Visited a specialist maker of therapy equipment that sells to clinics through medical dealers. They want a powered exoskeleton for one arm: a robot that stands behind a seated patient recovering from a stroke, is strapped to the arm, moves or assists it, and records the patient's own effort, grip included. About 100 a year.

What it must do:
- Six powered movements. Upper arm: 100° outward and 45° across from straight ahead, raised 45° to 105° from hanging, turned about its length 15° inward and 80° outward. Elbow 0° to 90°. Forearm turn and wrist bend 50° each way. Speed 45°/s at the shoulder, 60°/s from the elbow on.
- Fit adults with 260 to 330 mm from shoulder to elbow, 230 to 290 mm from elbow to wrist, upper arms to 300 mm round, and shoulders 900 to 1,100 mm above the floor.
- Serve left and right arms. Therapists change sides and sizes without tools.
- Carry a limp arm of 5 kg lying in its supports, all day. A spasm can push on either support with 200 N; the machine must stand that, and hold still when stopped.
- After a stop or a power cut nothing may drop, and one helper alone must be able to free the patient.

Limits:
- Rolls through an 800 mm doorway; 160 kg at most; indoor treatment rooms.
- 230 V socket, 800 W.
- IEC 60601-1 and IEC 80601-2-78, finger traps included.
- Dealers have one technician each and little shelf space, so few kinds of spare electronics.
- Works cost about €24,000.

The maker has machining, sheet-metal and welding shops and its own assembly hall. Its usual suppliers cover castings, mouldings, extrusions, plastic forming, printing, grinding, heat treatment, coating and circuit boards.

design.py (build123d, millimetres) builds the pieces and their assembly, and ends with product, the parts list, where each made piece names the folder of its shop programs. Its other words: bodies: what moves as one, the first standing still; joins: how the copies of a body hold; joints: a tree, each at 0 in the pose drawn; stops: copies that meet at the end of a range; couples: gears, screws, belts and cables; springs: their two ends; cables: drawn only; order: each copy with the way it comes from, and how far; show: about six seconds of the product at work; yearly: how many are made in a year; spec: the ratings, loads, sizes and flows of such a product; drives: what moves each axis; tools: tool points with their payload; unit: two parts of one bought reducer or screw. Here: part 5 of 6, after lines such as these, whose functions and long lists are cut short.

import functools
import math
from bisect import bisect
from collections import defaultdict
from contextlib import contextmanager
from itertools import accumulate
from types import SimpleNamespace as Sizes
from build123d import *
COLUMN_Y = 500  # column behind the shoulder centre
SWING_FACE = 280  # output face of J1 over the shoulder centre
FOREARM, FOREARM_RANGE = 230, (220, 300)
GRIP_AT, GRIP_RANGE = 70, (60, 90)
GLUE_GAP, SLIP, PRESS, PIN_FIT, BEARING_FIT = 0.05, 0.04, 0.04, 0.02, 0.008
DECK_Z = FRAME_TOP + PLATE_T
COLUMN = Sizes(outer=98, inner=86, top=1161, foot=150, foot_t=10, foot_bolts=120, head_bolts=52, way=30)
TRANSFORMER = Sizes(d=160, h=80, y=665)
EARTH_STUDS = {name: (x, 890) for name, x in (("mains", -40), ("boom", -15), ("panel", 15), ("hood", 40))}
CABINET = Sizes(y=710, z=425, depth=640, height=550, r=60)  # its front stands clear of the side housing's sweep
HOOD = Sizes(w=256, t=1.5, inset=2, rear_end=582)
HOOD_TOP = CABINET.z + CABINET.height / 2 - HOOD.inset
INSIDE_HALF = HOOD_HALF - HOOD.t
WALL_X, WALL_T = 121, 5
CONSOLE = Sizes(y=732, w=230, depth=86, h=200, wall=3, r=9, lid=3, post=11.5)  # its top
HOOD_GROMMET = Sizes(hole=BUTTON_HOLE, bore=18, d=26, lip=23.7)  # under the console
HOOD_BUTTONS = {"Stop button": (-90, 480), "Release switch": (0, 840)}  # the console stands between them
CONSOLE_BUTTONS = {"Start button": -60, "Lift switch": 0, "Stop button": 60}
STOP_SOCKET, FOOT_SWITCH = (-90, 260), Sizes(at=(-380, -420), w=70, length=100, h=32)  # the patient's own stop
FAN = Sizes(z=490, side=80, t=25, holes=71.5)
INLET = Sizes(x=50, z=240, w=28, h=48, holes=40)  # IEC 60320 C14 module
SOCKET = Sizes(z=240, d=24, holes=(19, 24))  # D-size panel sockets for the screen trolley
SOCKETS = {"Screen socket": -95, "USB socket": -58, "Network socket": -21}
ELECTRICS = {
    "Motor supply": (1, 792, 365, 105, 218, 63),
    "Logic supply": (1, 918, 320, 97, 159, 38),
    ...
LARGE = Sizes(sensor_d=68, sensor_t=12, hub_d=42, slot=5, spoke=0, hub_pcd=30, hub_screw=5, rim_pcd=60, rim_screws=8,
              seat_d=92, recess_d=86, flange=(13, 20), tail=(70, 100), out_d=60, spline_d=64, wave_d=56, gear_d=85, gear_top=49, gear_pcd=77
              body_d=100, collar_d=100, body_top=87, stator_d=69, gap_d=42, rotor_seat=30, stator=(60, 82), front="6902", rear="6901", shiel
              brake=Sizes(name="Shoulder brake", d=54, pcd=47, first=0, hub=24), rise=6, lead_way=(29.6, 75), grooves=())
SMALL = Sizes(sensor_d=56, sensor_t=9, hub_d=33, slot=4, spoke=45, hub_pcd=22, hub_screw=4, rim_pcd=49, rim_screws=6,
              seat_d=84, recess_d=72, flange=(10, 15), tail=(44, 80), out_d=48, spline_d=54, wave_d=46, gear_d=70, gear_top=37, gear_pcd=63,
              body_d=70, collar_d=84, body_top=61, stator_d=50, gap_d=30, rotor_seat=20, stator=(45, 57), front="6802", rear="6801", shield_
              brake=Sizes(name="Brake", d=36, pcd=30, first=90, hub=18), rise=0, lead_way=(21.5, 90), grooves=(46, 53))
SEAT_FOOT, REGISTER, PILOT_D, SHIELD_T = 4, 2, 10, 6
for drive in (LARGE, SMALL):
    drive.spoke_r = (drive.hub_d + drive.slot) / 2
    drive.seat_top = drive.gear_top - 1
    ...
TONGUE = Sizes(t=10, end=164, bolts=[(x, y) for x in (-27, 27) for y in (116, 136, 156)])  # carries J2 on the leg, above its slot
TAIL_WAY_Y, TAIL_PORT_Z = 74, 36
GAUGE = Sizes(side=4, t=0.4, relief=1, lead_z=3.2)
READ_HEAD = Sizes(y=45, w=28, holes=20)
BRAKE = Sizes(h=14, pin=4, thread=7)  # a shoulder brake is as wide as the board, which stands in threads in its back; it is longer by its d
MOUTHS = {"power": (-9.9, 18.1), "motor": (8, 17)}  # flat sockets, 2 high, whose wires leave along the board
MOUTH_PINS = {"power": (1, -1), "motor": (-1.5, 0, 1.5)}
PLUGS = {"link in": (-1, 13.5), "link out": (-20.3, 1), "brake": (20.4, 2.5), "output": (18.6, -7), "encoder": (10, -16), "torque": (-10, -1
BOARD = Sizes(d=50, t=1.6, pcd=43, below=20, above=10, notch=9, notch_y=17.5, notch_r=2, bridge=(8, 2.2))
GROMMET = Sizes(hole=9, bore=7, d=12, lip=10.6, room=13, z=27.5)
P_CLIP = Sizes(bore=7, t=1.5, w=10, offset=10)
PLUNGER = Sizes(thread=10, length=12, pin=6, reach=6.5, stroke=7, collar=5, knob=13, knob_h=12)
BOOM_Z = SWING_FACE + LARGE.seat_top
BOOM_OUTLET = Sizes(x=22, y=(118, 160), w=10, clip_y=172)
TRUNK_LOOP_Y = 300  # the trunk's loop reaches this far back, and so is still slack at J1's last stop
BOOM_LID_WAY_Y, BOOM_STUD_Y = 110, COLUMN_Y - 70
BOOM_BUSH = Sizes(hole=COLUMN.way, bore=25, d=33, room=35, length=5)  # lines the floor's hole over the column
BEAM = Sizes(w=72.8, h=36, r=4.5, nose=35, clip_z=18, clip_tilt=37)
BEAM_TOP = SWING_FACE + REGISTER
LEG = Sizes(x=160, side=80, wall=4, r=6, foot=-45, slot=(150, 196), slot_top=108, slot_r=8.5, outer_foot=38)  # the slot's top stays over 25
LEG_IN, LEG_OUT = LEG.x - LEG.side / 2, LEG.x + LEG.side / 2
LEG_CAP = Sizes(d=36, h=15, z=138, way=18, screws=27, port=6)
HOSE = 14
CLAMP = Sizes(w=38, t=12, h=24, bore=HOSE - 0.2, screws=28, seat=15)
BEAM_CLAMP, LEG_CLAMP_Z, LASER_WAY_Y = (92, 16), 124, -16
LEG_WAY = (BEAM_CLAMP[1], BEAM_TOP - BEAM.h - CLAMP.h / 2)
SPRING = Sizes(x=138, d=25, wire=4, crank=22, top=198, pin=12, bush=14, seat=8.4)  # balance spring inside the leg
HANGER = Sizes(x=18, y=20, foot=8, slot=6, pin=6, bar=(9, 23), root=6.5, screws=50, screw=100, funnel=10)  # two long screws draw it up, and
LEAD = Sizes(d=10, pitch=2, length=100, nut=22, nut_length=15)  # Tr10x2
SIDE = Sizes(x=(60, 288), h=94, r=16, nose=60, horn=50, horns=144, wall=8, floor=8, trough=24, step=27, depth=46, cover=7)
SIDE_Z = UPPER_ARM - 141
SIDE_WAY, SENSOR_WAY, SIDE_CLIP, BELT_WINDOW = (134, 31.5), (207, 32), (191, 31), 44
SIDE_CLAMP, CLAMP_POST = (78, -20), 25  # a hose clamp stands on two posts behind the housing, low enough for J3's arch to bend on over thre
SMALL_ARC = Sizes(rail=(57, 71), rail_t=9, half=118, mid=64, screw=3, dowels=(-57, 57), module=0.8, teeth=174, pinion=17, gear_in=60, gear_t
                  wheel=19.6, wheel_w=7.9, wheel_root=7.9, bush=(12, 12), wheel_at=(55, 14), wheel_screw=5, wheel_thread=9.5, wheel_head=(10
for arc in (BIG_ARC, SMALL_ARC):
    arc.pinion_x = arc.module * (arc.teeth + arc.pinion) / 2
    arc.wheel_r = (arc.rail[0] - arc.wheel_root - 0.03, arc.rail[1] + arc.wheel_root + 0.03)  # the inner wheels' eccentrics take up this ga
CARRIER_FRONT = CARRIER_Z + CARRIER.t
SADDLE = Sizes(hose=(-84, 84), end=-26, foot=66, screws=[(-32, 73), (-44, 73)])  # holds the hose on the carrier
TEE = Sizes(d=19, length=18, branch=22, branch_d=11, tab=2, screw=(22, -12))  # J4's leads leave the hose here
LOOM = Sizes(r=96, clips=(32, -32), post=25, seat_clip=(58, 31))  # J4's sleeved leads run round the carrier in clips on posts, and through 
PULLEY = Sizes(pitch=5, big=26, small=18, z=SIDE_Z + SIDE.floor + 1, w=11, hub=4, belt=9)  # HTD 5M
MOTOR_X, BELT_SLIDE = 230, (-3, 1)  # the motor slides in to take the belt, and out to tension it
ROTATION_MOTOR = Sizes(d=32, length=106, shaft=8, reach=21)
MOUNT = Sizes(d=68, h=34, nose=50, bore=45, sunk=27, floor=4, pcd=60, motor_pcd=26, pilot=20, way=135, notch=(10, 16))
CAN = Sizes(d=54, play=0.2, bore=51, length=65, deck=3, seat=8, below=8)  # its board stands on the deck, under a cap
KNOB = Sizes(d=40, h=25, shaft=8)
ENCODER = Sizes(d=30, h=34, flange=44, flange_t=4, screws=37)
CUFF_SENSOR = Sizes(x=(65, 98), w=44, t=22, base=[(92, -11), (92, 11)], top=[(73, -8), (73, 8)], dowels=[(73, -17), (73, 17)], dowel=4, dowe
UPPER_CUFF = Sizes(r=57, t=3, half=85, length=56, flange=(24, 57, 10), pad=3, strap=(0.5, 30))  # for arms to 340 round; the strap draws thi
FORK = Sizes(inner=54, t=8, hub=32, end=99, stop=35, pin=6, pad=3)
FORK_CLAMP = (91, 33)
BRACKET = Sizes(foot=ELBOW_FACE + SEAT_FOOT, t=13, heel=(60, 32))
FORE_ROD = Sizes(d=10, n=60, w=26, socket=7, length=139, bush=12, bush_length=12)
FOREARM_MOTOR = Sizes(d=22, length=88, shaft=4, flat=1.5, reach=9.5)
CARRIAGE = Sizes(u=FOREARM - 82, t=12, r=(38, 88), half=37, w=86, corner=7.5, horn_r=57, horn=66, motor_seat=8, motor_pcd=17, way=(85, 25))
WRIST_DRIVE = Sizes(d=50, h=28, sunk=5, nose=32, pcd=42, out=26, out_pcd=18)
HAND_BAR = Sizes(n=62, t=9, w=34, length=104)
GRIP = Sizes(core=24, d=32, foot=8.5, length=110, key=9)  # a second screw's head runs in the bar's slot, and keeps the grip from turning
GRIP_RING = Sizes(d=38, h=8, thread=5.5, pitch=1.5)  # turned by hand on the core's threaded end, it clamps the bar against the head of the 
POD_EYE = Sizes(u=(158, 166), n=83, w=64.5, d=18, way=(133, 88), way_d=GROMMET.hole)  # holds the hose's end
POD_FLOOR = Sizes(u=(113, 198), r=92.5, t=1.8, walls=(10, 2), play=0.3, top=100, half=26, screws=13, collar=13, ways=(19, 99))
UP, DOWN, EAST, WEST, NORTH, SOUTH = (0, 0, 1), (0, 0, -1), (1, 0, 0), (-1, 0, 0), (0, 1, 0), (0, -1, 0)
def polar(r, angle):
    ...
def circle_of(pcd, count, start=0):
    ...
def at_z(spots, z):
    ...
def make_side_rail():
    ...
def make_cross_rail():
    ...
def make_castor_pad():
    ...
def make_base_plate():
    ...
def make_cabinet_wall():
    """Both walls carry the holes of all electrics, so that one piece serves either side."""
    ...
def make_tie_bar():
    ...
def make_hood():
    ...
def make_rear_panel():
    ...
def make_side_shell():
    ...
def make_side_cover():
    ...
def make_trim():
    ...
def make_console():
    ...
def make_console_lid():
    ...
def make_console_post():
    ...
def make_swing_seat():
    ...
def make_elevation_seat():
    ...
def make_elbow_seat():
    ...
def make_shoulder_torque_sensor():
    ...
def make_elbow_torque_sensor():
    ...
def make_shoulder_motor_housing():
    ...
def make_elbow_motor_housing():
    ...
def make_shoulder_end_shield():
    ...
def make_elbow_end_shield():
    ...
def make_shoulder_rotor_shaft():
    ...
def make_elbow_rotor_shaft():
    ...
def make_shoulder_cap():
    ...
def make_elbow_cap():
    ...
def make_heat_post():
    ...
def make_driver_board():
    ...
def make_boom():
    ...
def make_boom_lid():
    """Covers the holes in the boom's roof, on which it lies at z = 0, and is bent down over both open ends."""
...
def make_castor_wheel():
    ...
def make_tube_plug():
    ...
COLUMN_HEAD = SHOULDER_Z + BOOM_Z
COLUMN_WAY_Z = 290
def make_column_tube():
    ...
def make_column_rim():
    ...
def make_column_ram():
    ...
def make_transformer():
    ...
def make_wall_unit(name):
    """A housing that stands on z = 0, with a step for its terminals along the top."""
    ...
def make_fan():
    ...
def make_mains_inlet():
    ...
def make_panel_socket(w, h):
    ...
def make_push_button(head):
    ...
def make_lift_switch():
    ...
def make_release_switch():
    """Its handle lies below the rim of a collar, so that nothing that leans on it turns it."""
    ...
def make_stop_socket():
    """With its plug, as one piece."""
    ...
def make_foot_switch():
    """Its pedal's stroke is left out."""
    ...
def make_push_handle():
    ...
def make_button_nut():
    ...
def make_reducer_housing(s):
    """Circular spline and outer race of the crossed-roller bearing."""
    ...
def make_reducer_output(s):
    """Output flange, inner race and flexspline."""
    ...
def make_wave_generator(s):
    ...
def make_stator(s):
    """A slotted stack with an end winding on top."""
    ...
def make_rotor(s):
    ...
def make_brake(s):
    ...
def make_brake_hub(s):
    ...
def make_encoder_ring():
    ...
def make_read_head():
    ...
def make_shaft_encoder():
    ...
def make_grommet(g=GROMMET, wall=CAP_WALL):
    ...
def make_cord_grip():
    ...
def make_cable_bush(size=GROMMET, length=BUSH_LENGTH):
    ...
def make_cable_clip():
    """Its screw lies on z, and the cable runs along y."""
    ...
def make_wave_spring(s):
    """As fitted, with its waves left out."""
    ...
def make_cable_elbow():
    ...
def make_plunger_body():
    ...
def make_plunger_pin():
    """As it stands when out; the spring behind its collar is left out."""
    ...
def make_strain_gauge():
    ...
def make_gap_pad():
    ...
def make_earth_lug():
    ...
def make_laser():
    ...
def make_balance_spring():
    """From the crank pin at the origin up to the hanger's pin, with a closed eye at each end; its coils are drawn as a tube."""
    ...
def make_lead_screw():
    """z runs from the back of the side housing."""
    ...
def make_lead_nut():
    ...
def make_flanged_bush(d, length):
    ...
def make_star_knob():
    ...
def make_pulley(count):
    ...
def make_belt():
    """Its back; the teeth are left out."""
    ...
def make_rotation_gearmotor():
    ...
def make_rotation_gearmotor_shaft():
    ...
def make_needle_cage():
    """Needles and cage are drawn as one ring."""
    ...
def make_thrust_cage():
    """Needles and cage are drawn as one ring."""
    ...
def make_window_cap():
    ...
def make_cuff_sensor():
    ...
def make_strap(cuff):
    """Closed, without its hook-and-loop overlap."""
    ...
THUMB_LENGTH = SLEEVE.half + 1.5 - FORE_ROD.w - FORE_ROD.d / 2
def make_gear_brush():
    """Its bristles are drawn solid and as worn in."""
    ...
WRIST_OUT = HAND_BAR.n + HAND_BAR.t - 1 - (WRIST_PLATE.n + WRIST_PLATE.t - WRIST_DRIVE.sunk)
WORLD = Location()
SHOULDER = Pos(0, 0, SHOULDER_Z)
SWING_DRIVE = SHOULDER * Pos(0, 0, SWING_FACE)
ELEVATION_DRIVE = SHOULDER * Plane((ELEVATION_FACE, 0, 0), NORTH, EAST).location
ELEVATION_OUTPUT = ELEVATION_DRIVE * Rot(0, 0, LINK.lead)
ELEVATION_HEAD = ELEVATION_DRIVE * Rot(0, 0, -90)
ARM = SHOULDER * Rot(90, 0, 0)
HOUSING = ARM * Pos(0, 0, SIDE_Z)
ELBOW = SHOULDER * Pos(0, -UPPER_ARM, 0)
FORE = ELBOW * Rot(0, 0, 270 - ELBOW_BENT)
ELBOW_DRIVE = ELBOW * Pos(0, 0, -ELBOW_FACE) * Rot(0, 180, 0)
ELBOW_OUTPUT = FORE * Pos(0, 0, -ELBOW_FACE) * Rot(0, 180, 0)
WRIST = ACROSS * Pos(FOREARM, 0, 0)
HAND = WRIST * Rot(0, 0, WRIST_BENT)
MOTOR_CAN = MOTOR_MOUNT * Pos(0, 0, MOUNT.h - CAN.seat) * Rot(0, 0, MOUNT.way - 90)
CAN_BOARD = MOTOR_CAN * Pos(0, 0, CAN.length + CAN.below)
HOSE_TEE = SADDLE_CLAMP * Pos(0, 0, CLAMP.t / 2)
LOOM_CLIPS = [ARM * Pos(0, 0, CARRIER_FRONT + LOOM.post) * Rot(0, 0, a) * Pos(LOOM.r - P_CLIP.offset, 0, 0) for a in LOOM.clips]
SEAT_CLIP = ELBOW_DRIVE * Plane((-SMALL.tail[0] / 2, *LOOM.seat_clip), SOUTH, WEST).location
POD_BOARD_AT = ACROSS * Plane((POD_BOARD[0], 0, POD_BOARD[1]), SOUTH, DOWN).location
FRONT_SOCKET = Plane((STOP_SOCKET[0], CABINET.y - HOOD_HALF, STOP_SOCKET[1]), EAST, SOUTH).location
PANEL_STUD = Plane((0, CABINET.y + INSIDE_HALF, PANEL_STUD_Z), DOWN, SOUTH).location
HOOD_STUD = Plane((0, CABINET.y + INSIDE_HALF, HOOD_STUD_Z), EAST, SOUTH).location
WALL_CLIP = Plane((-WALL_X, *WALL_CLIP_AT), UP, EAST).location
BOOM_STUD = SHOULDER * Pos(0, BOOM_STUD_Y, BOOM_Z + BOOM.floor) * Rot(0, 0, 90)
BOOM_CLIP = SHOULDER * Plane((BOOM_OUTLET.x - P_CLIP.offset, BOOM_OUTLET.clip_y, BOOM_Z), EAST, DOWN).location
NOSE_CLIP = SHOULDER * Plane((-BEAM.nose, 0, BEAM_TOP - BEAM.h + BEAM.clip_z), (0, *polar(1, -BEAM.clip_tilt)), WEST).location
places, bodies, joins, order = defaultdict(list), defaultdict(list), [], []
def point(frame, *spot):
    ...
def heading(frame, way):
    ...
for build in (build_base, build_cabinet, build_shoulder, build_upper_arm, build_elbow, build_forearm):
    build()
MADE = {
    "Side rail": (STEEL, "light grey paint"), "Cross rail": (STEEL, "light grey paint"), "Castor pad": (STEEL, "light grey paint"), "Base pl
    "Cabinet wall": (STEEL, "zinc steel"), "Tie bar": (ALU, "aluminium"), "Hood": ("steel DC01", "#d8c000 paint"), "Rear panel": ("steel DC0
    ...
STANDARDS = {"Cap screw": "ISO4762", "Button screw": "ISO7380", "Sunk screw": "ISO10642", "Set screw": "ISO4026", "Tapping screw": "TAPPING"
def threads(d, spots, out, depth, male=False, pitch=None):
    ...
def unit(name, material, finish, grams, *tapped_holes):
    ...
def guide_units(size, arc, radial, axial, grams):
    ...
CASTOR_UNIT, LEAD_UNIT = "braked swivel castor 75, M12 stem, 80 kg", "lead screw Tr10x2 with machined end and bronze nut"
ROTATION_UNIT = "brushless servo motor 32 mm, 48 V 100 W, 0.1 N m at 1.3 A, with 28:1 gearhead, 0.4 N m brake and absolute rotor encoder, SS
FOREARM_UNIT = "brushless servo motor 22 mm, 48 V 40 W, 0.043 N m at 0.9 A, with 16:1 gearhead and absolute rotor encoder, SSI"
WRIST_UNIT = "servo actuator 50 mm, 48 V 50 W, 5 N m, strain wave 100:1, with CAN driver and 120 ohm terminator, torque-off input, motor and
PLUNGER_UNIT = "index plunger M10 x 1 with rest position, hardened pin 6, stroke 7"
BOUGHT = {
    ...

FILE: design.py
    "Encoder magnet": unit("encoder magnet NdFeB 6 x 3, magnetised across its diameter", "steel", "nickel", 0.6), "Insert M3": {"bought": "INSERT M3x5"},
    "Strain gauge": unit("shear strain gauge 1000 ohm, with solder tabs and silicone cover", "PET", "copper", 0.02),
    "Gap pad": unit("thermal gap pad 8 x 1.5, 5 W/m K, adhesive on one side", "silicone", "grey rubber", 0.2),
    "Plunger body": unit(PLUNGER_UNIT, "steel", "blackened steel", 6, threads(PLUNGER.thread, [(0, 0, 0)], UP, PLUNGER.length, True, 1)),
    "Plunger pin": unit(PLUNGER_UNIT, "steel", "red plastic", 9),
    "Encoder ring": unit("absolute magnetic encoder ring 68 x 75", "stainless steel", "dark grey plastic", 15),
    "Read head": unit("absolute encoder read head, SSI, 3.3 V", "PC", "black plastic", 6),
    "Shaft encoder": unit("contactless multi-turn absolute encoder 30 mm, SSI, 3.3 V", "aluminium", "black paint", 55),
    "Scale strip": unit("absolute magnetic scale tape 4.5 x 142", "rubber", "black rubber", 2),
    "Scale head": unit("miniature scale read head, SSI, 3.3 V", "PC", "black plastic", 1),
    "Hood grommet": unit("open cable grommet 22 x 18 for 1.5 mm sheet", "rubber", "black rubber", 1),
    "Grommet": unit("split cable grommet 9 x 7 for 2 mm walls", "rubber", "black rubber", 0.3),
    "Cable bush": unit("split push-in cable bush 9 x 7 x 10", "rubber", "black rubber", 0.5),
    "Boom bush": unit("split push-in cable bush 30 x 25 x 5", "rubber", "black rubber", 2),
    "Cord grip": unit("split cord grip grommet 9 for a 7 mm cable and a 2 mm wall", "rubber", "black rubber", 0.7),
    "Hose tee": unit("hinged T fitting for 14 mm corrugated hose, with a gripping branch for 7 mm and a tab for M4", "PA6", "grey plastic", 7),
    "Gear brush": unit("strip brush 11 x 7, nylon bristles 3 long", "PA6", "black plastic", 0.3),
    "Cable clip": unit("P-clip for 7 mm cable, M4", "PA6", "black plastic", 0.7),
    **{f"Roll pin {d}x{length}": unit(f"coiled spring pin ISO 8750 {d} x {length}, drawn solid as fitted", "spring steel", "blackened steel", round(d * d * length / 200, 1)) for d, length in ((2, 16), (2.5, 16), (3, 18), (3, 20))},
    "Cable elbow": unit("cable gland elbow M12 x 1.5, for cables of 3 to 7 mm", "PA6", "black plastic", 6, threads(12, [(0, 0, 0)], UP, 8, True, 1.5)),
    "Toothed washer": unit("toothed lock washer DIN 6798 A 5.3", "spring steel", "zinc steel", 0.4),
    "Earth lug": unit("earth ring terminal M5, 1.5 mm2", "copper", "tin", 1),
    "Laser": unit("laser dot module 650 nm, class 1, 3.3 V", "brass", "brass", 4),
    "Balance spring": unit("extension spring 4 x 25, 33 coils, free length 170, 8.5 N/mm, shot-peened", "spring steel", "zinc steel", 228),
    "Spring bush": unit("plain bush 12 x 14 x 8, steel-backed PTFE", "steel", "steel", 2.4),
    "Draw screw": unit("socket cap screw M6 x 100, threaded to the head", "steel", "blackened steel", 21, threads(6, [(0, 0, 0)], UP, HANGER.screw, True)),
    "Lead screw": unit(LEAD_UNIT, "stainless steel", "steel", 125), "Lead nut": unit(LEAD_UNIT, "bronze", "bronze", 31),
    "Flanged bush 10": unit("flanged plain bush 10 x 12 x 8", "acetal (POM)", "black plastic", 0.6),
    "Flanged bush 8": unit("flanged plain bush 8 x 10 x 7", "acetal (POM)", "black plastic", 0.5),
    "Star knob": unit("star knob 40, bore 8", "bakelite", "black plastic", 24),
    "Large pulley": unit("timing pulley HTD 5M, 26 teeth, bore 8", "aluminium", "aluminium", 36),
    "Small pulley": unit("timing pulley HTD 5M, 18 teeth, bore 8", "aluminium", "aluminium", 17),
    "Belt": unit("timing belt HTD 350-5M-9", "rubber", "black rubber", 12),
    "Rotation gearmotor": unit(ROTATION_UNIT, "steel", "black paint", 470, threads(3, at_z(MOTOR_SCREWS, 0), UP, 7)),
    "Rotation gearmotor shaft": unit(ROTATION_UNIT, "steel", "steel", 14),
    "Forearm gearmotor": unit(FOREARM_UNIT, "steel", "black paint", 185, threads(2, at_z(circle_of(CARRIAGE.motor_pcd, 3, 60), 0), UP, 5)),
    "Forearm gearmotor shaft": unit(FOREARM_UNIT, "steel", "steel", 2),
    **guide_units("Small", SMALL_ARC, 1220, 252, (17, 6)),
    "Needle cage": unit("needle roller and cage assembly K 10x13x10, greased, C 4750 N, C0 5500 N", "steel", "steel", 1.6),
    "Thrust cage": unit("axial needle roller and cage assembly AXK 1024, 10 x 24 x 2, greased, C 9200 N, C0 25500 N", "steel", "steel", 3),
    "Forearm bush": unit("polymer plain bush 10 x 12 x 12, dry running", "acetal (POM)", "grey plastic", 0.6),
    "Window cap": unit("snap-in cap for a 44 hole in an 8 mm wall", "LDPE", "light grey plastic", 3.5),
    "Cuff sensor": unit("two-axis force sensor 500 N with amplifier and two dowel holes in each face, 3.3 V", "aluminium", "aluminium", 70, threads(5, at_z(CUFF_SENSOR.top, CUFF_SENSOR.t), UP, 12)),
    "Upper arm strap": unit("hook-and-loop strap 30 wide", "fabric", "black fabric", 9),
    "Forearm strap": unit("hook-and-loop strap 20 wide", "fabric", "black fabric", 6),
    "Thumb screw": unit("knurled thumb screw M5, brass tip", "stainless steel", "black plastic", 11, threads(5, [(0, 0, 0)], UP, THUMB_LENGTH, True)),
    "Wrist actuator": unit(WRIST_UNIT, "aluminium", "black paint", 240, threads(3, at_z(circle_of(WRIST_DRIVE.pcd, 4, 45), 0), DOWN, 7)),
    "Wrist actuator flange": unit(WRIST_UNIT, "steel", "steel", 55, threads(3, at_z(circle_of(WRIST_DRIVE.out_pcd, 4, 45), WRIST_OUT), DOWN, 8)),
    "Grip sleeve": unit("grip sleeve 32 x 100 with pressure sensor, 3.3 V", "silicone", "dark grey rubber", 41),
    "Grip ring": unit("knurled ring nut M24 x 1.5, 38 x 8", "stainless steel", "steel", 40, threads(GRIP.core, [(0, 0, 0)], DOWN, GRIP_RING.thread, pitch=GRIP_RING.pitch)),
}


def piece_entry(name):
    if name in MADE:
        return {"folder": name.lower().replace(" ", "_"), "material": MADE[name][0], "finish": MADE[name][1]}
    if name in BOUGHT:
        return BOUGHT[name]
    if name.startswith("Bearing"):
        return {"bought": "BEARING " + name.split()[1]}
    kind, size = name.rsplit(" ", 1)
    return {"bought": f"{STANDARDS[kind]} {size}"}


def joint(name, kind, on, moves, frame, axis, travel=None, at=(0, 0, 0), **more):
    return {"name": name, "type": kind, "on": on, "moves": moves, "at": point(frame, *at), "axis": heading(frame, axis), **({"range": list(travel)} if travel else {}), **more}


TRUNK, BUS, SLEEVED, LEAD_D, CORE = P_CLIP.bore, 4, 3, 1.4, 1.2  # cable diameters
BUS_WAY, HOSE_END = (0, -1.5), (POD_EYE.u[0] - 4, POD_EYE.n, POD_EYE.w)
BLACK, GREY, GREEN = "black rubber", "#a4a4a8 plastic", "green plastic"


def cable(d, finish, *legs, bend=3.5):
    """Runs along legs of (body, frame, corner, corner, ...), with each corner rounded to bend diameters where there is room."""
    owners, spots = zip(*[(body, Vector(point(frame, *spot))) for body, frame, *corners in legs for spot in corners])
    runs = [b - a for a, b in zip(spots, spots[1:])]
    wanted = [0, *(bend * d * math.tan(math.radians(a.get_angle(b)) / 2) for a, b in zip(runs, runs[1:])), 0]
    room = [min(1, run.length / (a + b + 1e-6)) for run, a, b in zip(runs, wanted, wanted[1:])]
    cut = [0, *(t * min(a, b) for t, a, b in zip(wanted[1:], room, room[1:])), 0]
    through = []
    for k, run in enumerate(runs):
        way = run.normalized()
        for end, spot in ((k, spots[k] + way * cut[k]), (k + 1, spots[k + 1] - way * cut[k + 1])):
            if not through or math.dist(spot, through[-1][1]) > d / 4:
                through.append([owners[end], [round(v, 2) for v in spot], [round(v, 4) for v in way]])
    return {"d": d, "finish": finish, "through": through}


def terminal(name, k, aisle):
    """From a terminal of a wall unit out to the aisle between the walls."""
    side, y, z, w, h, depth = ELECTRICS[name]
    y, z = y + 9 * (k - (min(int(w / 10), 8) - 1) / 2), z + h / 2 - 7
    return [(side * (WALL_X - depth + 14), y, z), (aisle, y, z)]


def wire(d, *corners, finish=BLACK, bend=3.5):
    return cable(d, finish, ("base", WORLD, *corners), bend=bend)


def to_lug(stud):
    return [point(stud, reach, 0, 3.5) for reach in (45, 18)]


def from_stud(name):
    return to_lug(Pos(*EARTH_STUDS[name], DECK_Z) * Rot(0, 0, 90))[::-1]

def cabinet_cables():
    links = [(6, "Motor supply", 1, "Logic supply", 0, 20), (6, "Motor supply", 6, "Contactor 1", 0, 10), (6, "Contactor 1", 2, "Contactor 2", 1, -22), (6, "Contactor 2", 3, "Terminal block", 1, -15),
             (4, "Logic supply", 4, "Safety relay", 0, 2), (4, "Logic supply", 5, "Control PC", 2, 30), (4, "Logic supply", 2, "Release supply", 5, 26),
             (3, "Safety relay", 3, "Contactor 1", 1, -6), (3, "Safety relay", 3, "Contactor 2", 2, 4), (3, "Safety relay", 2, "Terminal block", 2, 16), (3, "Safety relay", 1, "Control PC", 0, -20),
             (4, "Safety relay", 2, "Column controller", 4, 26), (4, "Control PC", 4, "Terminal block", 3, -28), (4, "Control PC", 3, "Column controller", 6, 36), (6, "Shunt regulator", 5, "Terminal block", 0, 12)]
    back, low, rim = CABINET.y + INSIDE_HALF, DECK_Z + 42, polar(TRANSFORMER.d / 2, 60)
    inlet, console_top, foot = (-INLET.x, back + HOOD.t - 55), HOOD_TOP + CONSOLE.h + CONSOLE.lid, FOOT_SWITCH
    from_hood = lambda name, z: [(*HOOD_BUTTONS[name], HOOD_TOP - 42), (*HOOD_BUTTONS[name], z)]
    from_console = lambda x: [(x, CONSOLE.y, console_top - 42), (x, CONSOLE.y, 830), (x / 13, CONSOLE.y, 770), (x / 13, CONSOLE.y, 660)]
    console_ends = {"Start button": ("Safety relay", 0, -6), "Lift switch": ("Column controller", 2, 44), "Stop button": ("Safety relay", 1, 9)}
    return [
        *(wire(d, *terminal(a, i, aisle), *terminal(b, k, aisle)[::-1]) for d, a, i, b, k, aisle in links),
        wire(7, (*inlet, INLET.z - 8), (inlet[0], 800, INLET.z - 8), (-rim[0], TRANSFORMER.y + rim[1], low)),
        wire(7, (rim[0], TRANSFORMER.y + rim[1], low), (rim[0], 790, low), *terminal("Motor supply", 0, 22)[::-1]),
        wire(3, *from_stud("mains"), (inlet[0], 950, INLET.z - 18), (*inlet, INLET.z - 18), finish=GREEN),
        wire(3, *from_stud("panel"), (15, 965, 200), (0, back - 11, 200), *to_lug(PANEL_STUD), finish=GREEN),
        wire(3, *from_stud("hood"), (46, 945, 240), (58, back - 36, 400), (58, back - 36, 640), *to_lug(HOOD_STUD), finish=GREEN),
        wire(3, *terminal("Logic supply", 7, 38), (38, back - 41, FAN.z - 37), (38, back - FAN.t, FAN.z - 32)),
        wire(5, *terminal("Column controller", 0, 30), (30, COLUMN_Y + COLUMN.outer / 2, 560)),
        *(wire(5, *terminal("Control PC", 5 + k, 6 * k), (-x / 3, 950, 270), (-x, 982, SOCKET.z), (-x, back + HOOD.t - 28, SOCKET.z)) for k, x in enumerate(sorted(SOCKETS.values(), reverse=True))),
        wire(4, *from_hood("Stop button", 615), (HOOD_BUTTONS["Stop button"][0], 600, 615), (0, 640, 615), *terminal("Safety relay", 1, 0)[::-1]),
        wire(3, *from_hood("Release switch", 625), *terminal("Release supply", 1, 30)[::-1]),
        wire(3, *from_hood("Release switch", 635), *terminal("Safety relay", 2, -12)[::-1]),
        *(wire(4, *from_console(x), *terminal(*console_ends[name])[::-1]) for name, x in CONSOLE_BUTTONS.items()),
        wire(4, point(FRONT_SOCKET, 0, 0, -24), point(FRONT_SOCKET, 0, 0, -180), (-10, 640, 500), *terminal("Safety relay", 0, -10)[::-1]),
        wire(5, point(FRONT_SOCKET, 0, 0, 32), point(FRONT_SOCKET, 0, 0, 80), (-120, 250, 2.5), (foot.at[0], -250, 2.5), (foot.at[0], foot.at[1] + foot.length / 2, 8), bend=8),
    ]


def up_the_column(start, x, y=0):
    """Into the column, up a coil that takes the stroke, and into the boom."""
    coil = [(*polar(30, 90 * n + 30 * x), 370 + 40 * n) for n in range(21)]
    column = Pos(0, COLUMN_Y, 0)
    return [("base", WORLD, *start, (x, COLUMN_Y + 90, COLUMN_WAY_Z - y), (x, COLUMN_Y - y, COLUMN_WAY_Z - y), (x, COLUMN_Y - y, 340)),
            ("base", column, *coil[:8]), ("boom", column, *coil[12:], (x, -y, 1230), (x, -y, COLUMN_HEAD + 30 - y))]


def in_clip(*along):
    return [(P_CLIP.offset, y, P_CLIP.t + TRUNK / 2) for y in along]


def board_top(s, head):
    return head * Pos(0, 0, s.deck + s.rise + BOARD.below + BOARD.t)


def to_plug(name, x, y=20, pin=0):
    """From (x, y) over a driver board, round the heat post, and down into a signal plug; a single core goes to a pin that far along it."""
    over, (plug_x, plug_y) = BOARD.above - 1.1 + min(pin, 0), PLUGS[name]
    return [(x, y, over), *[(14.5, 7, over)] * (plug_x > 15), (plug_x, plug_y + pin, over), (plug_x, plug_y + pin, 4)]


def cores(name, body, board, start, x, z=CORE):
    """Single cores from start, by way of (x, z), into a flat socket."""
    mouth_x, mouth_y = MOUTHS[name]
    runs = [(mouth_x + pin, mouth_y + 3.7 + CORE * k) for k, pin in enumerate(MOUTH_PINS[name])]
    return [cable(CORE, BLACK, (body, board, start, (x, y, z), (pin, y, CORE), (pin, mouth_y, CORE)), bend=3.05) for pin, y in runs]


def bus_tails(body, board, start, power, links):
    """Where a drive's cable loses its jacket: two power cores, the link from the drive before, and the link to the next."""
    return [*cores("power", body, board, start, *power), *(cable(LEAD_D, BLACK, (body, board, start, *to_plug(name, *spot)), bend=3.05) for name, spot in zip(("link in", "link out"), links))]


def into_cap(s, x, z, name=None, pin=0):
    """Through a cap's grommet, x and z off its middle, and on to a plug."""
    level, wall = GROMMET.z + z - REGISTER - BOARD.below - BOARD.t, s.cap_d / 2
    return [(x, wall + 20, level), (x, wall - 3, level), *(to_plug(name, x, pin=pin) if name else [])]


def drive_leads(s, body, head):
    board, below = board_top(s, head), BOARD.below + BOARD.t
    start, (x, y), stator = into_cap(s, *BUS_WAY)[-1], polar(*s.lead_way), s.stator[1] - s.deck - s.rise - below
    mouth_x, mouth_y = MOUTHS["motor"]
    # A shoulder motor's leads come up outside the board, and the elbow's through its notch
    outside = [cable(CORE, BLACK, (body, board, (x + pin, y - pin / 4, stator), (x + pin, y - pin / 4, CORE), (mouth_x + pin, mouth_y, CORE)), bend=3.05) for pin in MOUTH_PINS["motor"]]
    return [*(outside if s is LARGE else cores("motor", body, board, (-0.8, y, stator), -0.8)),
            cable(LEAD_D, BLACK, (body, board, (-6, 15.5, BRAKE.h - below), (-3.4, 22, -3), *to_plug("brake", -3.4, 22))),
            *bus_tails(body, board, start, (0, start[2]), ((0, 21), (-1, 20)))]


def bridge_wires(s, body, output):
    """Join the four gauges of a torque sensor into a full bridge; they lie in its slots."""
    run = ((0, 0.35), (16, 0.35), (30, GAUGE.lead_z), (45, GAUGE.lead_z), (60, GAUGE.lead_z), (74, 0.35), (90, 0.35))
    return [cable(0.5, "red plastic", (body, output, *[(*polar(s.spoke_r, s.spoke + 90 * k + a), z) for a, z in run])) for k in range(4)]


def from_read_head(z):
    return [(0, READ_HEAD.y + 9, SEAT_FOOT + 2.5), (0, TAIL_WAY_Y, SEAT_FOOT + 2.5), (0, TAIL_WAY_Y, z)]


def shoulder_cables():
    link, under, out = "shoulder link", BEAM_TOP - BEAM.h, BOOM_OUTLET
    swing, elevation = board_top(LARGE, SWING_DRIVE), board_top(LARGE, ELEVATION_HEAD)
    by_lid = lambda x, z, name=None: [("boom", SWING_DRIVE, (x, BOOM_LID_WAY_Y + z, LARGE.seat_top + 22), (x, BOOM_LID_WAY_Y + z, LARGE.shield_top + LARGE.rise + GROMMET.z + z)), ("boom", swing, *into_cap(LARGE, x, z, name))]
    by_leg_cap = lambda x, z, *plug: [(link, SHOULDER, (165, z, LEG_CAP.z + x), *[(LEG_OUT + TONGUE.t + LEG_CAP.port - z, y, LEG_CAP.z + x) for y in (z, 66)], (235 + z, 72, 20 - x)),
                                      (link, ELEVATION_HEAD, (x, 72, LARGE.shield_top + LARGE.rise + GROMMET.z + z)), (link, elevation, *into_cap(LARGE, x, z, *plug))]
    along_beam = lambda a, z: [(52, a, under + z), (72, LASER_WAY_Y + a, under + z), (160, LASER_WAY_Y + a, under + z), (160, LASER_WAY_Y + a, 160)]
    fork, wall, pair = (22, -22, 206), (LEG_IN + LEG.wall, *LEG_WAY), (("red plastic", 1, 1.5), (BLACK, -1, -1.5))
    to_clip = [*terminal("Terminal block", 5, -60), (-60, 975, 440), *(point(WALL_CLIP, *spot) for spot in in_clip(-50, 125)), (-3, 680, COLUMN_WAY_Z)]
    return [
        # The trunk turns round in the boom and leaves it rearward. Its loop lies over the leg's sweep, and winds round the J1 seat as the link turns
        cable(TRUNK, BLACK, *up_the_column(to_clip, -3), ("boom", SHOULDER * Pos(0, 0, BOOM_Z), (-out.x, 300, 22), (-out.x, 61, 22), (out.x, 61, 22), (out.x, 98, 22)),
              ("boom", BOOM_CLIP, *in_clip(16, -30)), ("boom", SHOULDER, (out.x, TRUNK_LOOP_Y, 314), (-40, TRUNK_LOOP_Y, 310)), (link, SHOULDER, (-64, 62, 304)), (link, NOSE_CLIP, *in_clip(-22, 14)), (link, SHOULDER, (-42, -8, 236)), bend=3.1),
        cable(BUS, BLACK, *up_the_column([*terminal("Terminal block", 7, -17), (-17, 900, 330)], 3.4), ("boom", SHOULDER, (0, 170, BOOM_Z + 22)), *by_lid(*BUS_WAY)),
        cable(3, GREEN, *up_the_column([*from_stud("boom"), (-15, 940, 270)], 0, 6), ("boom", WORLD, *to_lug(BOOM_STUD)), bend=3.1),
        *drive_leads(LARGE, "boom", SWING_DRIVE),
        cable(LEAD_D, BLACK, ("boom", SWING_DRIVE, *from_read_head(LARGE.seat_top + 22)), *by_lid(1, 2, "output")),
        # The corrugated hose under the hub turns with the link; the trunk inside it bends at five diameters
        cable(21, "#2c2c2e plastic", (link, SHOULDER, (-42, -8, 236), (-46, -26, 180), fork)),
        cable(26, BLACK, (link, SHOULDER, (2, -23, 199), fork)),
        cable(HOSE, GREY, (link, SHOULDER, (18, -22, 209), (58, *LEG_WAY), wall)),
        cable(BUS, BLACK, (link, SHOULDER, wall, (165, *LEG_WAY)), *by_leg_cap(*BUS_WAY), bend=3.05),
        *bridge_wires(LARGE, link, SWING_DRIVE),
        cable(LEAD_D, BLACK, (link, SHOULDER, (LARGE.spoke_r, 0, SWING_FACE + GAUGE.relief - GAUGE.t), (LARGE.spoke_r, 0, under + 2), *along_beam(0, 2)), *by_leg_cap(2.3, 0.7, "torque")),
        # The two lasers lie in parallel: red cores on the 3.3 V pin of the plug, black ones on its ground pin
        *(cable(0.9, finish, (link, SHOULDER, (0, a, under - 1), (0, a, under + 4), (10, 2 * a, under + 4), *along_beam(2 * a, 4)), *by_leg_cap(-2.7, 0.6 + 0.45 * a, "extra", pin)) for finish, a, pin in pair),
        *(cable(0.9, finish, (link, SHOULDER, (LEG_IN - 1, 0, a), (LEG_IN + 5, 0, a), (LEG_IN + 5, 30 - a, 40), (LEG_IN + 8, 30 - a, 110), (152, 24 - a, 135)), *by_leg_cap(-1.8, 0.6 + 0.45 * a, "extra", pin)) for finish, a, pin in pair),
        *drive_leads(LARGE, link, ELEVATION_HEAD),
        cable(SLEEVED, BLACK, (link, ELEVATION_DRIVE, *from_read_head(TAIL_PORT_Z), (0, 110, TAIL_PORT_Z), (0, 110, 66), (58, 50, 68), (62, 20, 112)), (link, elevation, *into_cap(LARGE, 0, 2)), bend=3.05),
        cable(LEAD_D, BLACK, (link, elevation, *into_cap(LARGE, 0, 2, "output")[1:])),
    ]


def upper_arm_cables():
    link, side, board = "shoulder link", "side housing", CAN_BOARD * Pos(0, 0, BOARD.t)
    clamp_x, hose_w, run = LEG_IN - CLAMP.h / 2, FORK.inner + FORK.t + CLAMP.h / 2, SIDE.step + P_CLIP.t + TRUNK / 2
    behind, branch = SIDE_Z - CLAMP_POST - CLAMP.h / 2, (clamp_x - 3, 4, 93)
    up_the_can = lambda x, y, z: (side, MOTOR_CAN, (x, MOUNT_WAY_R + y, z - SIDE.depth - SIDE.cover - MOUNT.h + CAN.seat), (x, MOUNT_WAY_R + y, CAN.length - 10))
    over_the_belt = lambda a, z: [(side, HOUSING, (SIDE_WAY[0] + a, SIDE_WAY[1], run + z), (160, 16, run + z), (172, 16, run + z), *[(SIDE_CLIP[0] + x, SIDE_CLIP[1] - P_CLIP.offset, run + z) for x in (-7, 7)])]
    from_motor = lambda x, y: [(x, ROTATION_MOTOR.d / 2 - 0.4, -24), (x, y, -24)]
    in_link = lambda r, z: (*polar(r, 180), z)
    curl = [(128 + x, -56 - 4.2 * n, 18 + z) for n in range(12) for x, z in [polar(20, 135 + 90 * n)]]  # takes J2's swing and the upper arm's length
    return [
        # Four clamps hold the hose. Its sag, which passes round the laser's beam, takes J2 and the upper arm's length, its arch J3, and its bow beside the elbow J4
        cable(HOSE, GREY, (link, SHOULDER, (18, -22, 201), (45, -12, 212), (clamp_x, 0, 216), (clamp_x, 0, 92)), (side, SHOULDER, (76, 36, 58), (74, 36, -78)),
              (side, ARM, (SIDE_CLAMP[0], -78, behind), (SIDE_CLAMP[0], 104, behind)), ("guide", ARM, (-2, 104, 46), (*SADDLE.hose, 84), (*SADDLE.hose, 251)),
              ("guide", ELBOW, (-67, 11, 114)), ("fork", ELBOW, (-37, -4, 122), (-20, -29, 100)), ("fork", FORE, *[(u, FORK_CLAMP[1], hose_w) for u in (51, FORK_CLAMP[0] - CLAMP.t / 2, 134)]),
              ("wrist ring", FORE, (172, -8, 85), (272, -12, 77), (272, POD_EYE.n, 70), (200, POD_EYE.n, POD_EYE.w), HOSE_END), bend=3.05),
        cable(22, BLACK, (link, SHOULDER, (clamp_x, 0, LEG_CLAMP_Z - 7), branch)),
        cable(BUS, BLACK, (link, SHOULDER, branch, (106, -48, 64), *curl[:6]), (side, SHOULDER, *curl[6:]), (side, HOUSING, (SIDE_WAY[0] - 1, SIDE_WAY[1], -22)),
              *over_the_belt(-1, -1), up_the_can(0, 0, run - 1), bend=3.05),
        *bus_tails(side, board, (0, MOUNT_WAY_R, -10 - CAN.below - BOARD.t), (-1.6,), ((1, 23.4), (-3.4, 19))),
        cable(LEAD_D, BLACK, (side, HOUSING, (PINION[0] + ENCODER.d / 2, 0, -20), (SIDE_WAY[0] + 2.2, 0, -20), (SIDE_WAY[0] + 2.2, SIDE_WAY[1], -14)), *over_the_belt(2.2, 2), up_the_can(3, 0, run + 2), (side, board, *to_plug("output", 3.4, 19))),
        *bridge_wires(LARGE, "arm link", ELEVATION_OUTPUT),
        cable(LEAD_D, BLACK, ("arm link", ELEVATION_OUTPUT, in_link(LARGE.spoke_r, GAUGE.relief - GAUGE.t), in_link(LARGE.spoke_r, -15.5), in_link(72, -15.5)), ("arm link", SHOULDER, (186, -100, -52), (206, -100, -50)),
              (side, SHOULDER, (214, -64, -28), (214, -64, 10)), (side, HOUSING, (*SENSOR_WAY, -50), (*SENSOR_WAY, run + 5), (MOTOR_X - 22, 20, run + 5)), up_the_can(-3, 0, run + 5), (side, board, *to_plug("torque", -3.4, 20.6))),
        *cores("motor", side, board, (-0.4, ROTATION_MOTOR.d / 2 + 0.3, -36), -0.4),
        *(cable(LEAD_D, BLACK, (side, board, *from_motor(x, 22), *to_plug(name, x, 22))) for name, x in (("brake", 3.4), ("encoder", -3.4))),
    ]


def elbow_cables():
    board, level = board_top(SMALL, ELBOW_DRIVE), SADDLE.hose[1]
    front, grip_z = CARRIER_FRONT + LOOM.post + P_CLIP.t + TRUNK / 2, SMALL.shield_top + GROMMET.z
    (upper, lower), top = LOOM_CLIPS, BRACKET.foot + BRACKET.t + 8
    angle_branch, cuff_branch, torque_branch = ("guide", ARM, (24, level, front)), ("guide", lower, *in_clip(10)), ("guide", ELBOW_DRIVE, (-14, 58, 68))
    spiral = [(*polar(33.2, 30 * n), GAUGE.lead_z + n / 8) for n in range(26)]  # two turns take the elbow's range
    to_board = lambda x, z, name: cable(LEAD_D, BLACK, ("guide", board, *into_cap(SMALL, x, z, name)[1:]))
    return [
        # One sleeve takes J4's power and link from the tee to the cord grip, and gathers a sensor's lead at each of its three branches
        cable(TRUNK, BLACK, ("guide", HOSE_TEE, (HOSE / 2, 0, TEE.length / 2), (30, 0, TEE.length / 2)), ("guide", ARM, (-26, level, front)), angle_branch, bend=3.05),
        cable(TRUNK, BLACK, angle_branch, ("guide", ARM, (30, level, front)), ("guide", upper, *in_clip(24, -18)), ("guide", ARM, (LOOM.r + 2, 0, front)), ("guide", lower, *in_clip(18)), cuff_branch, bend=3.05),
        cable(TRUNK, BLACK, cuff_branch, ("guide", lower, *in_clip(-17.5)), ("guide", SEAT_CLIP, *in_clip(-26, 12)), torque_branch, bend=3.05),
        cable(TRUNK, BLACK, torque_branch, ("guide", ELBOW_DRIVE, (0, 68, grip_z)), ("guide", board, into_cap(SMALL, 0, 0)[-1]), bend=3.05),
        cable(SLEEVED, BLACK, ("guide", ELBOW, (0, ENCODER.d / 2, top), (0, 47, top)), angle_branch),
        cable(SLEEVED, BLACK, ("guide", ARM, (90, -CUFF_SENSOR.w / 2, CARRIER_FRONT + 12), (90, -33, CARRIER_FRONT + 12)), cuff_branch, bend=3.05),
        *bridge_wires(SMALL, "fork", ELBOW_OUTPUT),
        cable(LEAD_D, BLACK, ("fork", ELBOW_OUTPUT, (-SMALL.spoke_r, 0, GAUGE.lead_z), (-33.5, 0, GAUGE.lead_z)), ("fork", ELBOW_DRIVE, *spiral[:12]),
              ("guide", ELBOW_DRIVE, *spiral[12:], (0, 33, 6.2), (0, 52, 5.4), (0, 52, SMALL.seat_top - 8))),
        cable(SLEEVED, BLACK, ("guide", ELBOW_DRIVE, (0, 52, SMALL.seat_top - 8), (0, 52, 48)), torque_branch),
        to_board(1.6, 2, "output"), to_board(0, 2.5, "extra"), to_board(-1.6, 2, "torque"),
        *drive_leads(SMALL, "guide", ELBOW_DRIVE),
    ]


def pod_cables():
    ring, board, face = "wrist ring", POD_BOARD_AT * Pos(0, 0, BOARD.t), CARRIAGE.u + CARRIAGE.t
    bus_end, phases_end, way, (way_w, way_n), wall = (14, 30, 4), (16, 6, 8.6), POD_EYE.way, POD_FLOOR.ways, POD_FLOOR.u[1]
    through = lambda w, dn: [(u, way_n + dn, w) for u in (wall + 12, wall - 5)]  # a grommet in the floor's front wall
    to_socket = lambda name, *by: (ring, board, *by, (*PLUGS[name], 9), (*PLUGS[name], 4))
    # The J5 motor's leads pass a notch in the carriage, the pinion guard and the pod's floor, and loop in its nose for the forearm's turn
    looped = lambda d, dw, dn: [("carriage", FORE, (face + 6, CARRIAGE_WAY[0], CARRIAGE_WAY[1] + d)),
                                (ring, FORE, (180, 78 + d, 42.5), (246, 80 + d, 44), (246, 97 + d, 40), (218, 99 + d, 36), *through(way_w + dw, dn))]
    from_motor = lambda u, dw: ("carriage", FORE, (u, FORE_MOTOR[0] + 2, FOREARM_MOTOR.d / 2 - 0.2), (u + 5, CARRIAGE_WAY[0], CARRIAGE_WAY[1] + dw))
    return [
        cable(BUS, BLACK, (ring, FORE, HOSE_END, (way[0], way[1] - 1, POD_EYE.w + 4), (way[0], way[1] + 1, 46), (135, 100, 30)), (ring, board, bus_end), bend=3.1),
        *bus_tails(ring, board, bus_end, (0, 3), ((3, 22), (-2, 24))),
        cable(SLEEVED, BLACK, (ring, board, bus_end, (-2, 22, 9.6), (-12, 2, 9.4)), (ring, FORE, *through(-way_w + 1.7, 0)[::-1], (FOREARM - 18, way_n, -way_w + 1.7))),
        cable(2.6, BLACK, from_motor(82, 0), *looped(0, 1.4, 0), (ring, board, phases_end), bend=3.1),
        *cores("motor", ring, board, phases_end, 18),
        cable(LEAD_D, BLACK, from_motor(74, 2), *looped(2, -1.2, 1), to_socket("encoder"), bend=3.1),
        cable(LEAD_D, BLACK, ("carriage", FORE, (face - 0.5, *SCALE_WAY), (face - 1, CARRIAGE_WAY[0] - 1.2, CARRIAGE_WAY[1] - 2)), *looped(-2, -1.2, -1), to_socket("output")),
        cable(SLEEVED, BLACK, ("hand", HAND, (GRIP_AT, 0, HAND_BAR.n - GRIP.length - 4), (GRIP_AT, 0, -76), (115, -18, -55), (152, -28, 20), (150, -20, 65), (100, -12, 73.5), (66, -12, 73.5)),
              (ring, WRIST, (44, 0, 73.5), (38, 18, 88), (16, 41, 89), (-8, 40, 97)), (ring, FORE, *through(-way_w - 1.7, 0)), bend=8),
        cable(LEAD_D, BLACK, (ring, FORE, through(-way_w - 1.7, 0)[1]), to_socket("extra")),
    ]


# Supply rails
#   230 V, 3.5 A: mains inlet (switch, fuses, filter) > isolating transformer > both supplies. Earth goes from the inlet to a stud on the
#   base plate, and from studs beside it to the rear panel, the hood and the boom.
#   24 V, 8 A, logic supply: control PC 1.3 A, fan 0.1 A, safety relay, contactor coils, the release supply's charger, and through the
#   relay the column controller, 4.2 A, with the lift switch.
#   45 V, 13 A, motor supply: two contactors in series > terminal block > a T2.5A fuse and a pair of 0.34 mm2 for each drive, unspliced
#   up to its 6.5 A plug; 7 A in all. The shunt regulator on the terminal block burns what the drives give back.
#   45 V safe line, 0.5 A: terminal block (T1A) > two contacts of the safety relay > every drive in turn. It alone feeds the brakes, and
#   wakes each bridge through its sleep and reset pins.
#   3.3 V, 1 A: made on each driver board by a converter that bears 65 V, for its encoders, force channels and lasers.
# Both stop buttons and the patient's foot switch open both channels of the safety relay. That breaks the safe line, so the brakes close
# and the bridges go off whatever the processors do or the motors give back; it also drops both contactors and the column's supply, and
# tells the PC. The start button resets it only if the mirror contacts show both contactors open.
# To free a patient after a stop or without mains, a helper opens the straps and swings the arm away. The release switch stays on by itself,
# so both hands are free. Through the relay's NC contacts it puts the buffered 45 V on the safe line reversed, which opens J1's brake by its
# switch's body diode and leaves the bridge off. A diode before each board's link out ends the reversed line at board 1, so J2 to J4, which
# carry weight, stay braked. The switch's NC contact lies in the relay's reset loop, so nothing starts until it is turned back.
# The link (safe line and CAN pair) runs in and out of each board in one line, with 120 ohms at the PC and in the wrist actuator. Trunk and
# drive cables are one loom, made and tested on the bench; its plugs, 7.5 x 2 at most, go through the 9 mm holes one after another.
# The shoulder torque sensors turn with their links, so each reports to the next board out, and its lead crosses no hinge.
#   Lift: column controller > column motor.
#   Board 1, J1 cap: J1 motor (1.7 A peak), brake, rotor magnet under the board, read head.
#   Board 2, J2 cap: J2 motor (2.5 A peak, 42 V at full speed), brake, rotor magnet, read head, J1 torque sensor, both lasers.
#   Board 3, motor can: J3 motor (1.6 A peak) with its brake and encoder, shaft encoder on the pinion, J2 torque sensor.
#   Board 4, elbow cap: J4 motor (1.7 A peak), brake, rotor magnet, shaft encoder over the elbow, J4 torque sensor, cuff sensor.
#   Board 5, pod: J5 motor (1.3 A peak) with its encoder, scale head, grip sensor; its link goes on to the wrist actuator (1.2 A).
# All five boards are alike, so some of their sockets stay empty. The loom is drawn only where no hose covers it
cables = cabinet_cables() + shoulder_cables() + upper_arm_cables() + elbow_cables() + pod_cables()


def copies(name, piece):
    return [place * piece for place in places[name]]


if __name__ == "__main__":
    assembly = Compound(children=[
        *copies("Side rail", make_side_rail()),  # Side rail
        *copies("Cross rail", make_cross_rail()),  # Cross rail
        *copies("Castor pad", make_castor_pad()),  # Castor pad
        *copies("Tube plug", make_tube_plug()),  # Tube plug
        *copies("Castor fork", make_castor_fork()),  # Castor fork
        *copies("Castor wheel", make_castor_wheel()),  # Castor wheel
        places["Base plate"][0] * make_base_plate(),  # Base plate-1
        places["Column tube"][0] * make_column_tube(),  # Column tube-1
        places["Column rim"][0] * make_column_rim(),  # Column rim-1
        places["Column ram"][0] * make_column_ram(),  # Column ram-1
        *copies("Toothed washer", make_ring(5.3, 10, 1)),  # Toothed washer
        *copies("Earth lug", make_earth_lug()),  # Earth lug
        places["Isolating transformer"][0] * make_transformer(),  # Isolating transformer-1
        *copies("Cabinet wall", make_cabinet_wall()),  # Cabinet wall
        places["Control PC"][0] * make_wall_unit("Control PC"),  # Control PC-1
        places["Safety relay"][0] * make_wall_unit("Safety relay"),  # Safety relay-1
        *copies("Contactor", make_wall_unit("Contactor 1")),  # Contactor
        places["Terminal block"][0] * make_wall_unit("Terminal block"),  # Terminal block-1
        *copies("Cable clip", make_cable_clip()),  # Cable clip
        places["Motor supply"][0] * make_wall_unit("Motor supply"),  # Motor supply-1
        places["Logic supply"][0] * make_wall_unit("Logic supply"),  # Logic supply-1
        places["Shunt regulator"][0] * make_wall_unit("Shunt regulator"),  # Shunt regulator-1
        places["Column controller"][0] * make_wall_unit("Column controller"),  # Column controller-1
        places["Release supply"][0] * make_wall_unit("Release supply"),  # Release supply-1
        *copies("Tie bar", make_tie_bar()),  # Tie bar
        places["Hood"][0] * make_hood(),  # Hood-1
        places["Hood grommet"][0] * make_grommet(HOOD_GROMMET, HOOD.t),  # Hood grommet-1
        *copies("Stop button", make_push_button(40)),  # Stop button
        *copies("Button nut", make_button_nut()),  # Button nut
        places["Release switch"][0] * make_release_switch(),  # Release switch-1
        *copies("Console post", make_console_post()),  # Console post
        places["Console"][0] * make_console(),  # Console-1
        places["Console lid"][0] * make_console_lid(),  # Console lid-1
        places["Start button"][0] * make_push_button(26),  # Start button-1
        places["Lift switch"][0] * make_lift_switch(),  # Lift switch-1
        places["Stop socket"][0] * make_stop_socket(),  # Stop socket-1
        places["Push handle"][0] * make_push_handle(),  # Push handle-1
        places["Rear panel"][0] * make_rear_panel(),  # Rear panel-1
        places["Fan"][0] * make_fan(),  # Fan-1
        places["Mains inlet"][0] * make_mains_inlet(),  # Mains inlet-1
        places["Screen socket"][0] * make_panel_socket(15, 6),  # Screen socket-1
        places["USB socket"][0] * make_panel_socket(13, 6),  # USB socket-1
        places["Network socket"][0] * make_panel_socket(12, 11),  # Network socket-1
        *copies("Side shell", make_side_shell()),  # Side shell
        *copies("Trim", make_trim()),  # Trim
        *copies("Side cover", make_side_cover()),  # Side cover
        places["Foot switch"][0] * make_foot_switch(),  # Foot switch-1
        places["Boom"][0] * make_boom(),  # Boom-1
        places["Boom bush"][0] * make_cable_bush(BOOM_BUSH, BOOM_BUSH.length),  # Boom bush-1
        *copies("Shoulder motor housing", make_shoulder_motor_housing()),  # Shoulder motor housing
        *copies("Shoulder stator", make_stator(LARGE)),  # Shoulder stator
        *copies("Shoulder rotor shaft", make_shoulder_rotor_shaft()),  # Shoulder rotor shaft
        *copies("Shoulder rotor", make_rotor(LARGE)),  # Shoulder rotor
        *copies("Encoder magnet", make_magnet()),  # Encoder magnet
        *copies("Shoulder wave spring", make_wave_spring(LARGE)),  # Shoulder wave spring
        *copies("Shoulder end shield", make_shoulder_end_shield()),  # Shoulder end shield
        *copies("Shoulder brake hub", make_brake_hub(LARGE)),  # Shoulder brake hub
        *copies("Shoulder brake", make_brake(LARGE)),  # Shoulder brake
        *copies("Driver board", make_driver_board()),  # Driver board
        *copies("Shoulder cap", make_shoulder_cap()),  # Shoulder cap
        *copies("Heat post", make_heat_post()),  # Heat post
        *copies("Gap pad", make_gap_pad()),  # Gap pad
        *copies("Grommet", make_grommet()),  # Grommet
        *copies("Shoulder wave generator", make_wave_generator(LARGE)),  # Shoulder wave generator
        *copies("Shoulder reducer output", make_reducer_output(LARGE)),  # Shoulder reducer output
        *copies("Shoulder reducer housing", make_reducer_housing(LARGE)),  # Shoulder reducer housing
        places["Swing seat"][0] * make_swing_seat(),  # Swing seat-1
        *copies("Shoulder torque sensor", make_shoulder_torque_sensor()),  # Shoulder torque sensor
        *copies("Strain gauge", make_strain_gauge()),  # Strain gauge
        *copies("Encoder ring", make_encoder_ring()),  # Encoder ring
        *copies("Read head", make_read_head()),  # Read head
        *copies("Plunger body", make_plunger_body()),  # Plunger body
        *copies("Plunger pin", make_plunger_pin()),  # Plunger pin
        places["Boom lid"][0] * make_boom_lid(),  # Boom lid-1
        places["Shoulder beam"][0] * make_shoulder_beam(),  # Shoulder beam-1
        *copies("Laser holder", make_laser_holder()),  # Laser holder
        *copies("Laser", make_laser()),  # Laser
        places["Shoulder leg"][0] * make_shoulder_leg(),  # Shoulder leg-1
        places["Elevation seat"][0] * make_elevation_seat(),  # Elevation seat-1
        places["Cable elbow"][0] * make_cable_elbow(),  # Cable elbow-1
        places["Arm link"][0] * make_arm_link(),  # Arm link-1

        *copies("Rod bush", make_rod_bush()),  # Rod bush
        places["Lead nut"][0] * make_lead_nut(),  # Lead nut-1
        places["Spring pin"][0] * make_spring_pin(),  # Spring pin-1
        places["Spring bush"][0] * make_ring(SPRING.pin, SPRING.bush, SPRING.seat - 0.4),  # Spring bush-1
        places["Balance spring"][0] * make_balance_spring(),  # Balance spring-1
        places["Spring hanger"][0] * make_spring_hanger(),  # Spring hanger-1
        *copies("Draw screw", make_cap_screw(6, HANGER.screw)),  # Draw screw
        places["Leg cover"][0] * make_leg_cover(),  # Leg cover-1
        *copies("Cable bush", make_cable_bush()),  # Cable bush
        places["Leg cap"][0] * make_leg_cap(),  # Leg cap-1
        *copies("Hose clamp", make_hose_clamp()),  # Hose clamp
        places["Side housing"][0] * make_side_housing(),  # Side housing-1
        *copies("Upper arm rod", make_upper_arm_rod()),  # Upper arm rod
        places["Flanged bush 10"][0] * make_flanged_bush(LEAD.d, SIDE.floor),  # Flanged bush 10-1
        places["Lead screw"][0] * make_lead_screw(),  # Lead screw-1
        places["Pinion shaft"][0] * make_pinion_shaft(),  # Pinion shaft-1
        places["Large pulley"][0] * make_pulley(PULLEY.big),  # Large pulley-1
        *copies("Shaft encoder", make_shaft_encoder()),  # Shaft encoder
        places["Belt"][0] * make_belt(),  # Belt-1
        places["Shoulder sector"][0] * make_shoulder_sector(),  # Shoulder sector-1
        *copies("Tooth shroud", make_tooth_shroud()),  # Tooth shroud
        places["Shoulder rail"][0] * make_shoulder_rail(),  # Shoulder rail-1
        *copies("Large wheel", make_large_wheel()),  # Large wheel
        *copies("Wheel stud", make_wheel_stud()),  # Wheel stud
        *copies("Wheel cap", make_wheel_cap()),  # Wheel cap
        *copies("Eccentric bush", make_eccentric_bush()),  # Eccentric bush
        *copies("Needle cage", make_needle_cage()),  # Needle cage
        *copies("Thrust cage", make_thrust_cage()),  # Thrust cage
        places["Shoulder wheel guard"][0] * make_shoulder_wheel_guard(),  # Shoulder wheel guard-1
        *copies("Tooth wiper", make_tooth_wiper()),  # Tooth wiper
        *copies("Gear brush", make_gear_brush()),  # Gear brush
        places["Side housing cover"][0] * make_side_housing_cover(),  # Side housing cover-1
        places["Flanged bush 8"][0] * make_flanged_bush(KNOB.shaft, SIDE.cover),  # Flanged bush 8-1
        places["Motor mount"][0] * make_motor_mount(),  # Motor mount-1
        places["Rotation gearmotor shaft"][0] * make_rotation_gearmotor_shaft(),  # Rotation gearmotor shaft-1
        places["Rotation gearmotor"][0] * make_rotation_gearmotor(),  # Rotation gearmotor-1
        places["Small pulley"][0] * make_pulley(PULLEY.small),  # Small pulley-1
        places["Star knob"][0] * make_star_knob(),  # Star knob-1
        places["Window cap"][0] * make_window_cap(),  # Window cap-1
        places["Motor can"][0] * make_motor_can(),  # Motor can-1
        places["Motor can cap"][0] * make_motor_can_cap(),  # Motor can cap-1
        places["Guide carrier"][0] * make_guide_carrier(),  # Guide carrier-1
        places["Cuff sensor"][0] * make_cuff_sensor(),  # Cuff sensor-1
        places["Upper arm cuff"][0] * make_upper_arm_cuff(),  # Upper arm cuff-1
        places["Upper arm pad"][0] * make_upper_arm_pad(),  # Upper arm pad-1
        places["Upper arm strap"][0] * make_strap(UPPER_CUFF),  # Upper arm strap-1
        places["Elbow motor housing"][0] * make_elbow_motor_housing(),  # Elbow motor housing-1
        places["Elbow stator"][0] * make_stator(SMALL),  # Elbow stator-1
        places["Elbow rotor shaft"][0] * make_elbow_rotor_shaft(),  # Elbow rotor shaft-1
        places["Elbow rotor"][0] * make_rotor(SMALL),  # Elbow rotor-1
        places["Elbow wave spring"][0] * make_wave_spring(SMALL),  # Elbow wave spring-1
        places["Elbow end shield"][0] * make_elbow_end_shield(),  # Elbow end shield-1
        places["Brake hub"][0] * make_brake_hub(SMALL),  # Brake hub-1
        places["Brake"][0] * make_brake(SMALL),  # Brake-1
        places["Elbow cap"][0] * make_elbow_cap(),  # Elbow cap-1
        places["Cord grip"][0] * make_cord_grip(),  # Cord grip-1
        places["Elbow wave generator"][0] * make_wave_generator(SMALL),  # Elbow wave generator-1
        places["Elbow reducer output"][0] * make_reducer_output(SMALL),  # Elbow reducer output-1
        places["Elbow reducer housing"][0] * make_reducer_housing(SMALL),  # Elbow reducer housing-1
        places["Elbow seat"][0] * make_elbow_seat(),  # Elbow seat-1
        places["Elbow torque sensor"][0] * make_elbow_torque_sensor(),  # Elbow torque sensor-1
        places["Lower fork plate"][0] * make_lower_fork_plate(),  # Lower fork plate-1
        places["Forearm block"][0] * make_forearm_block(),  # Forearm block-1
        *copies("Forearm bush", make_ring(FORE_ROD.d + 2 * SLIP, FORE_ROD.bush + PRESS, FORE_ROD.bush_length)),  # Forearm bush
        *copies("Fork pad", make_fork_pad()),  # Fork pad
        places["Upper fork plate"][0] * make_upper_fork_plate(),  # Upper fork plate-1
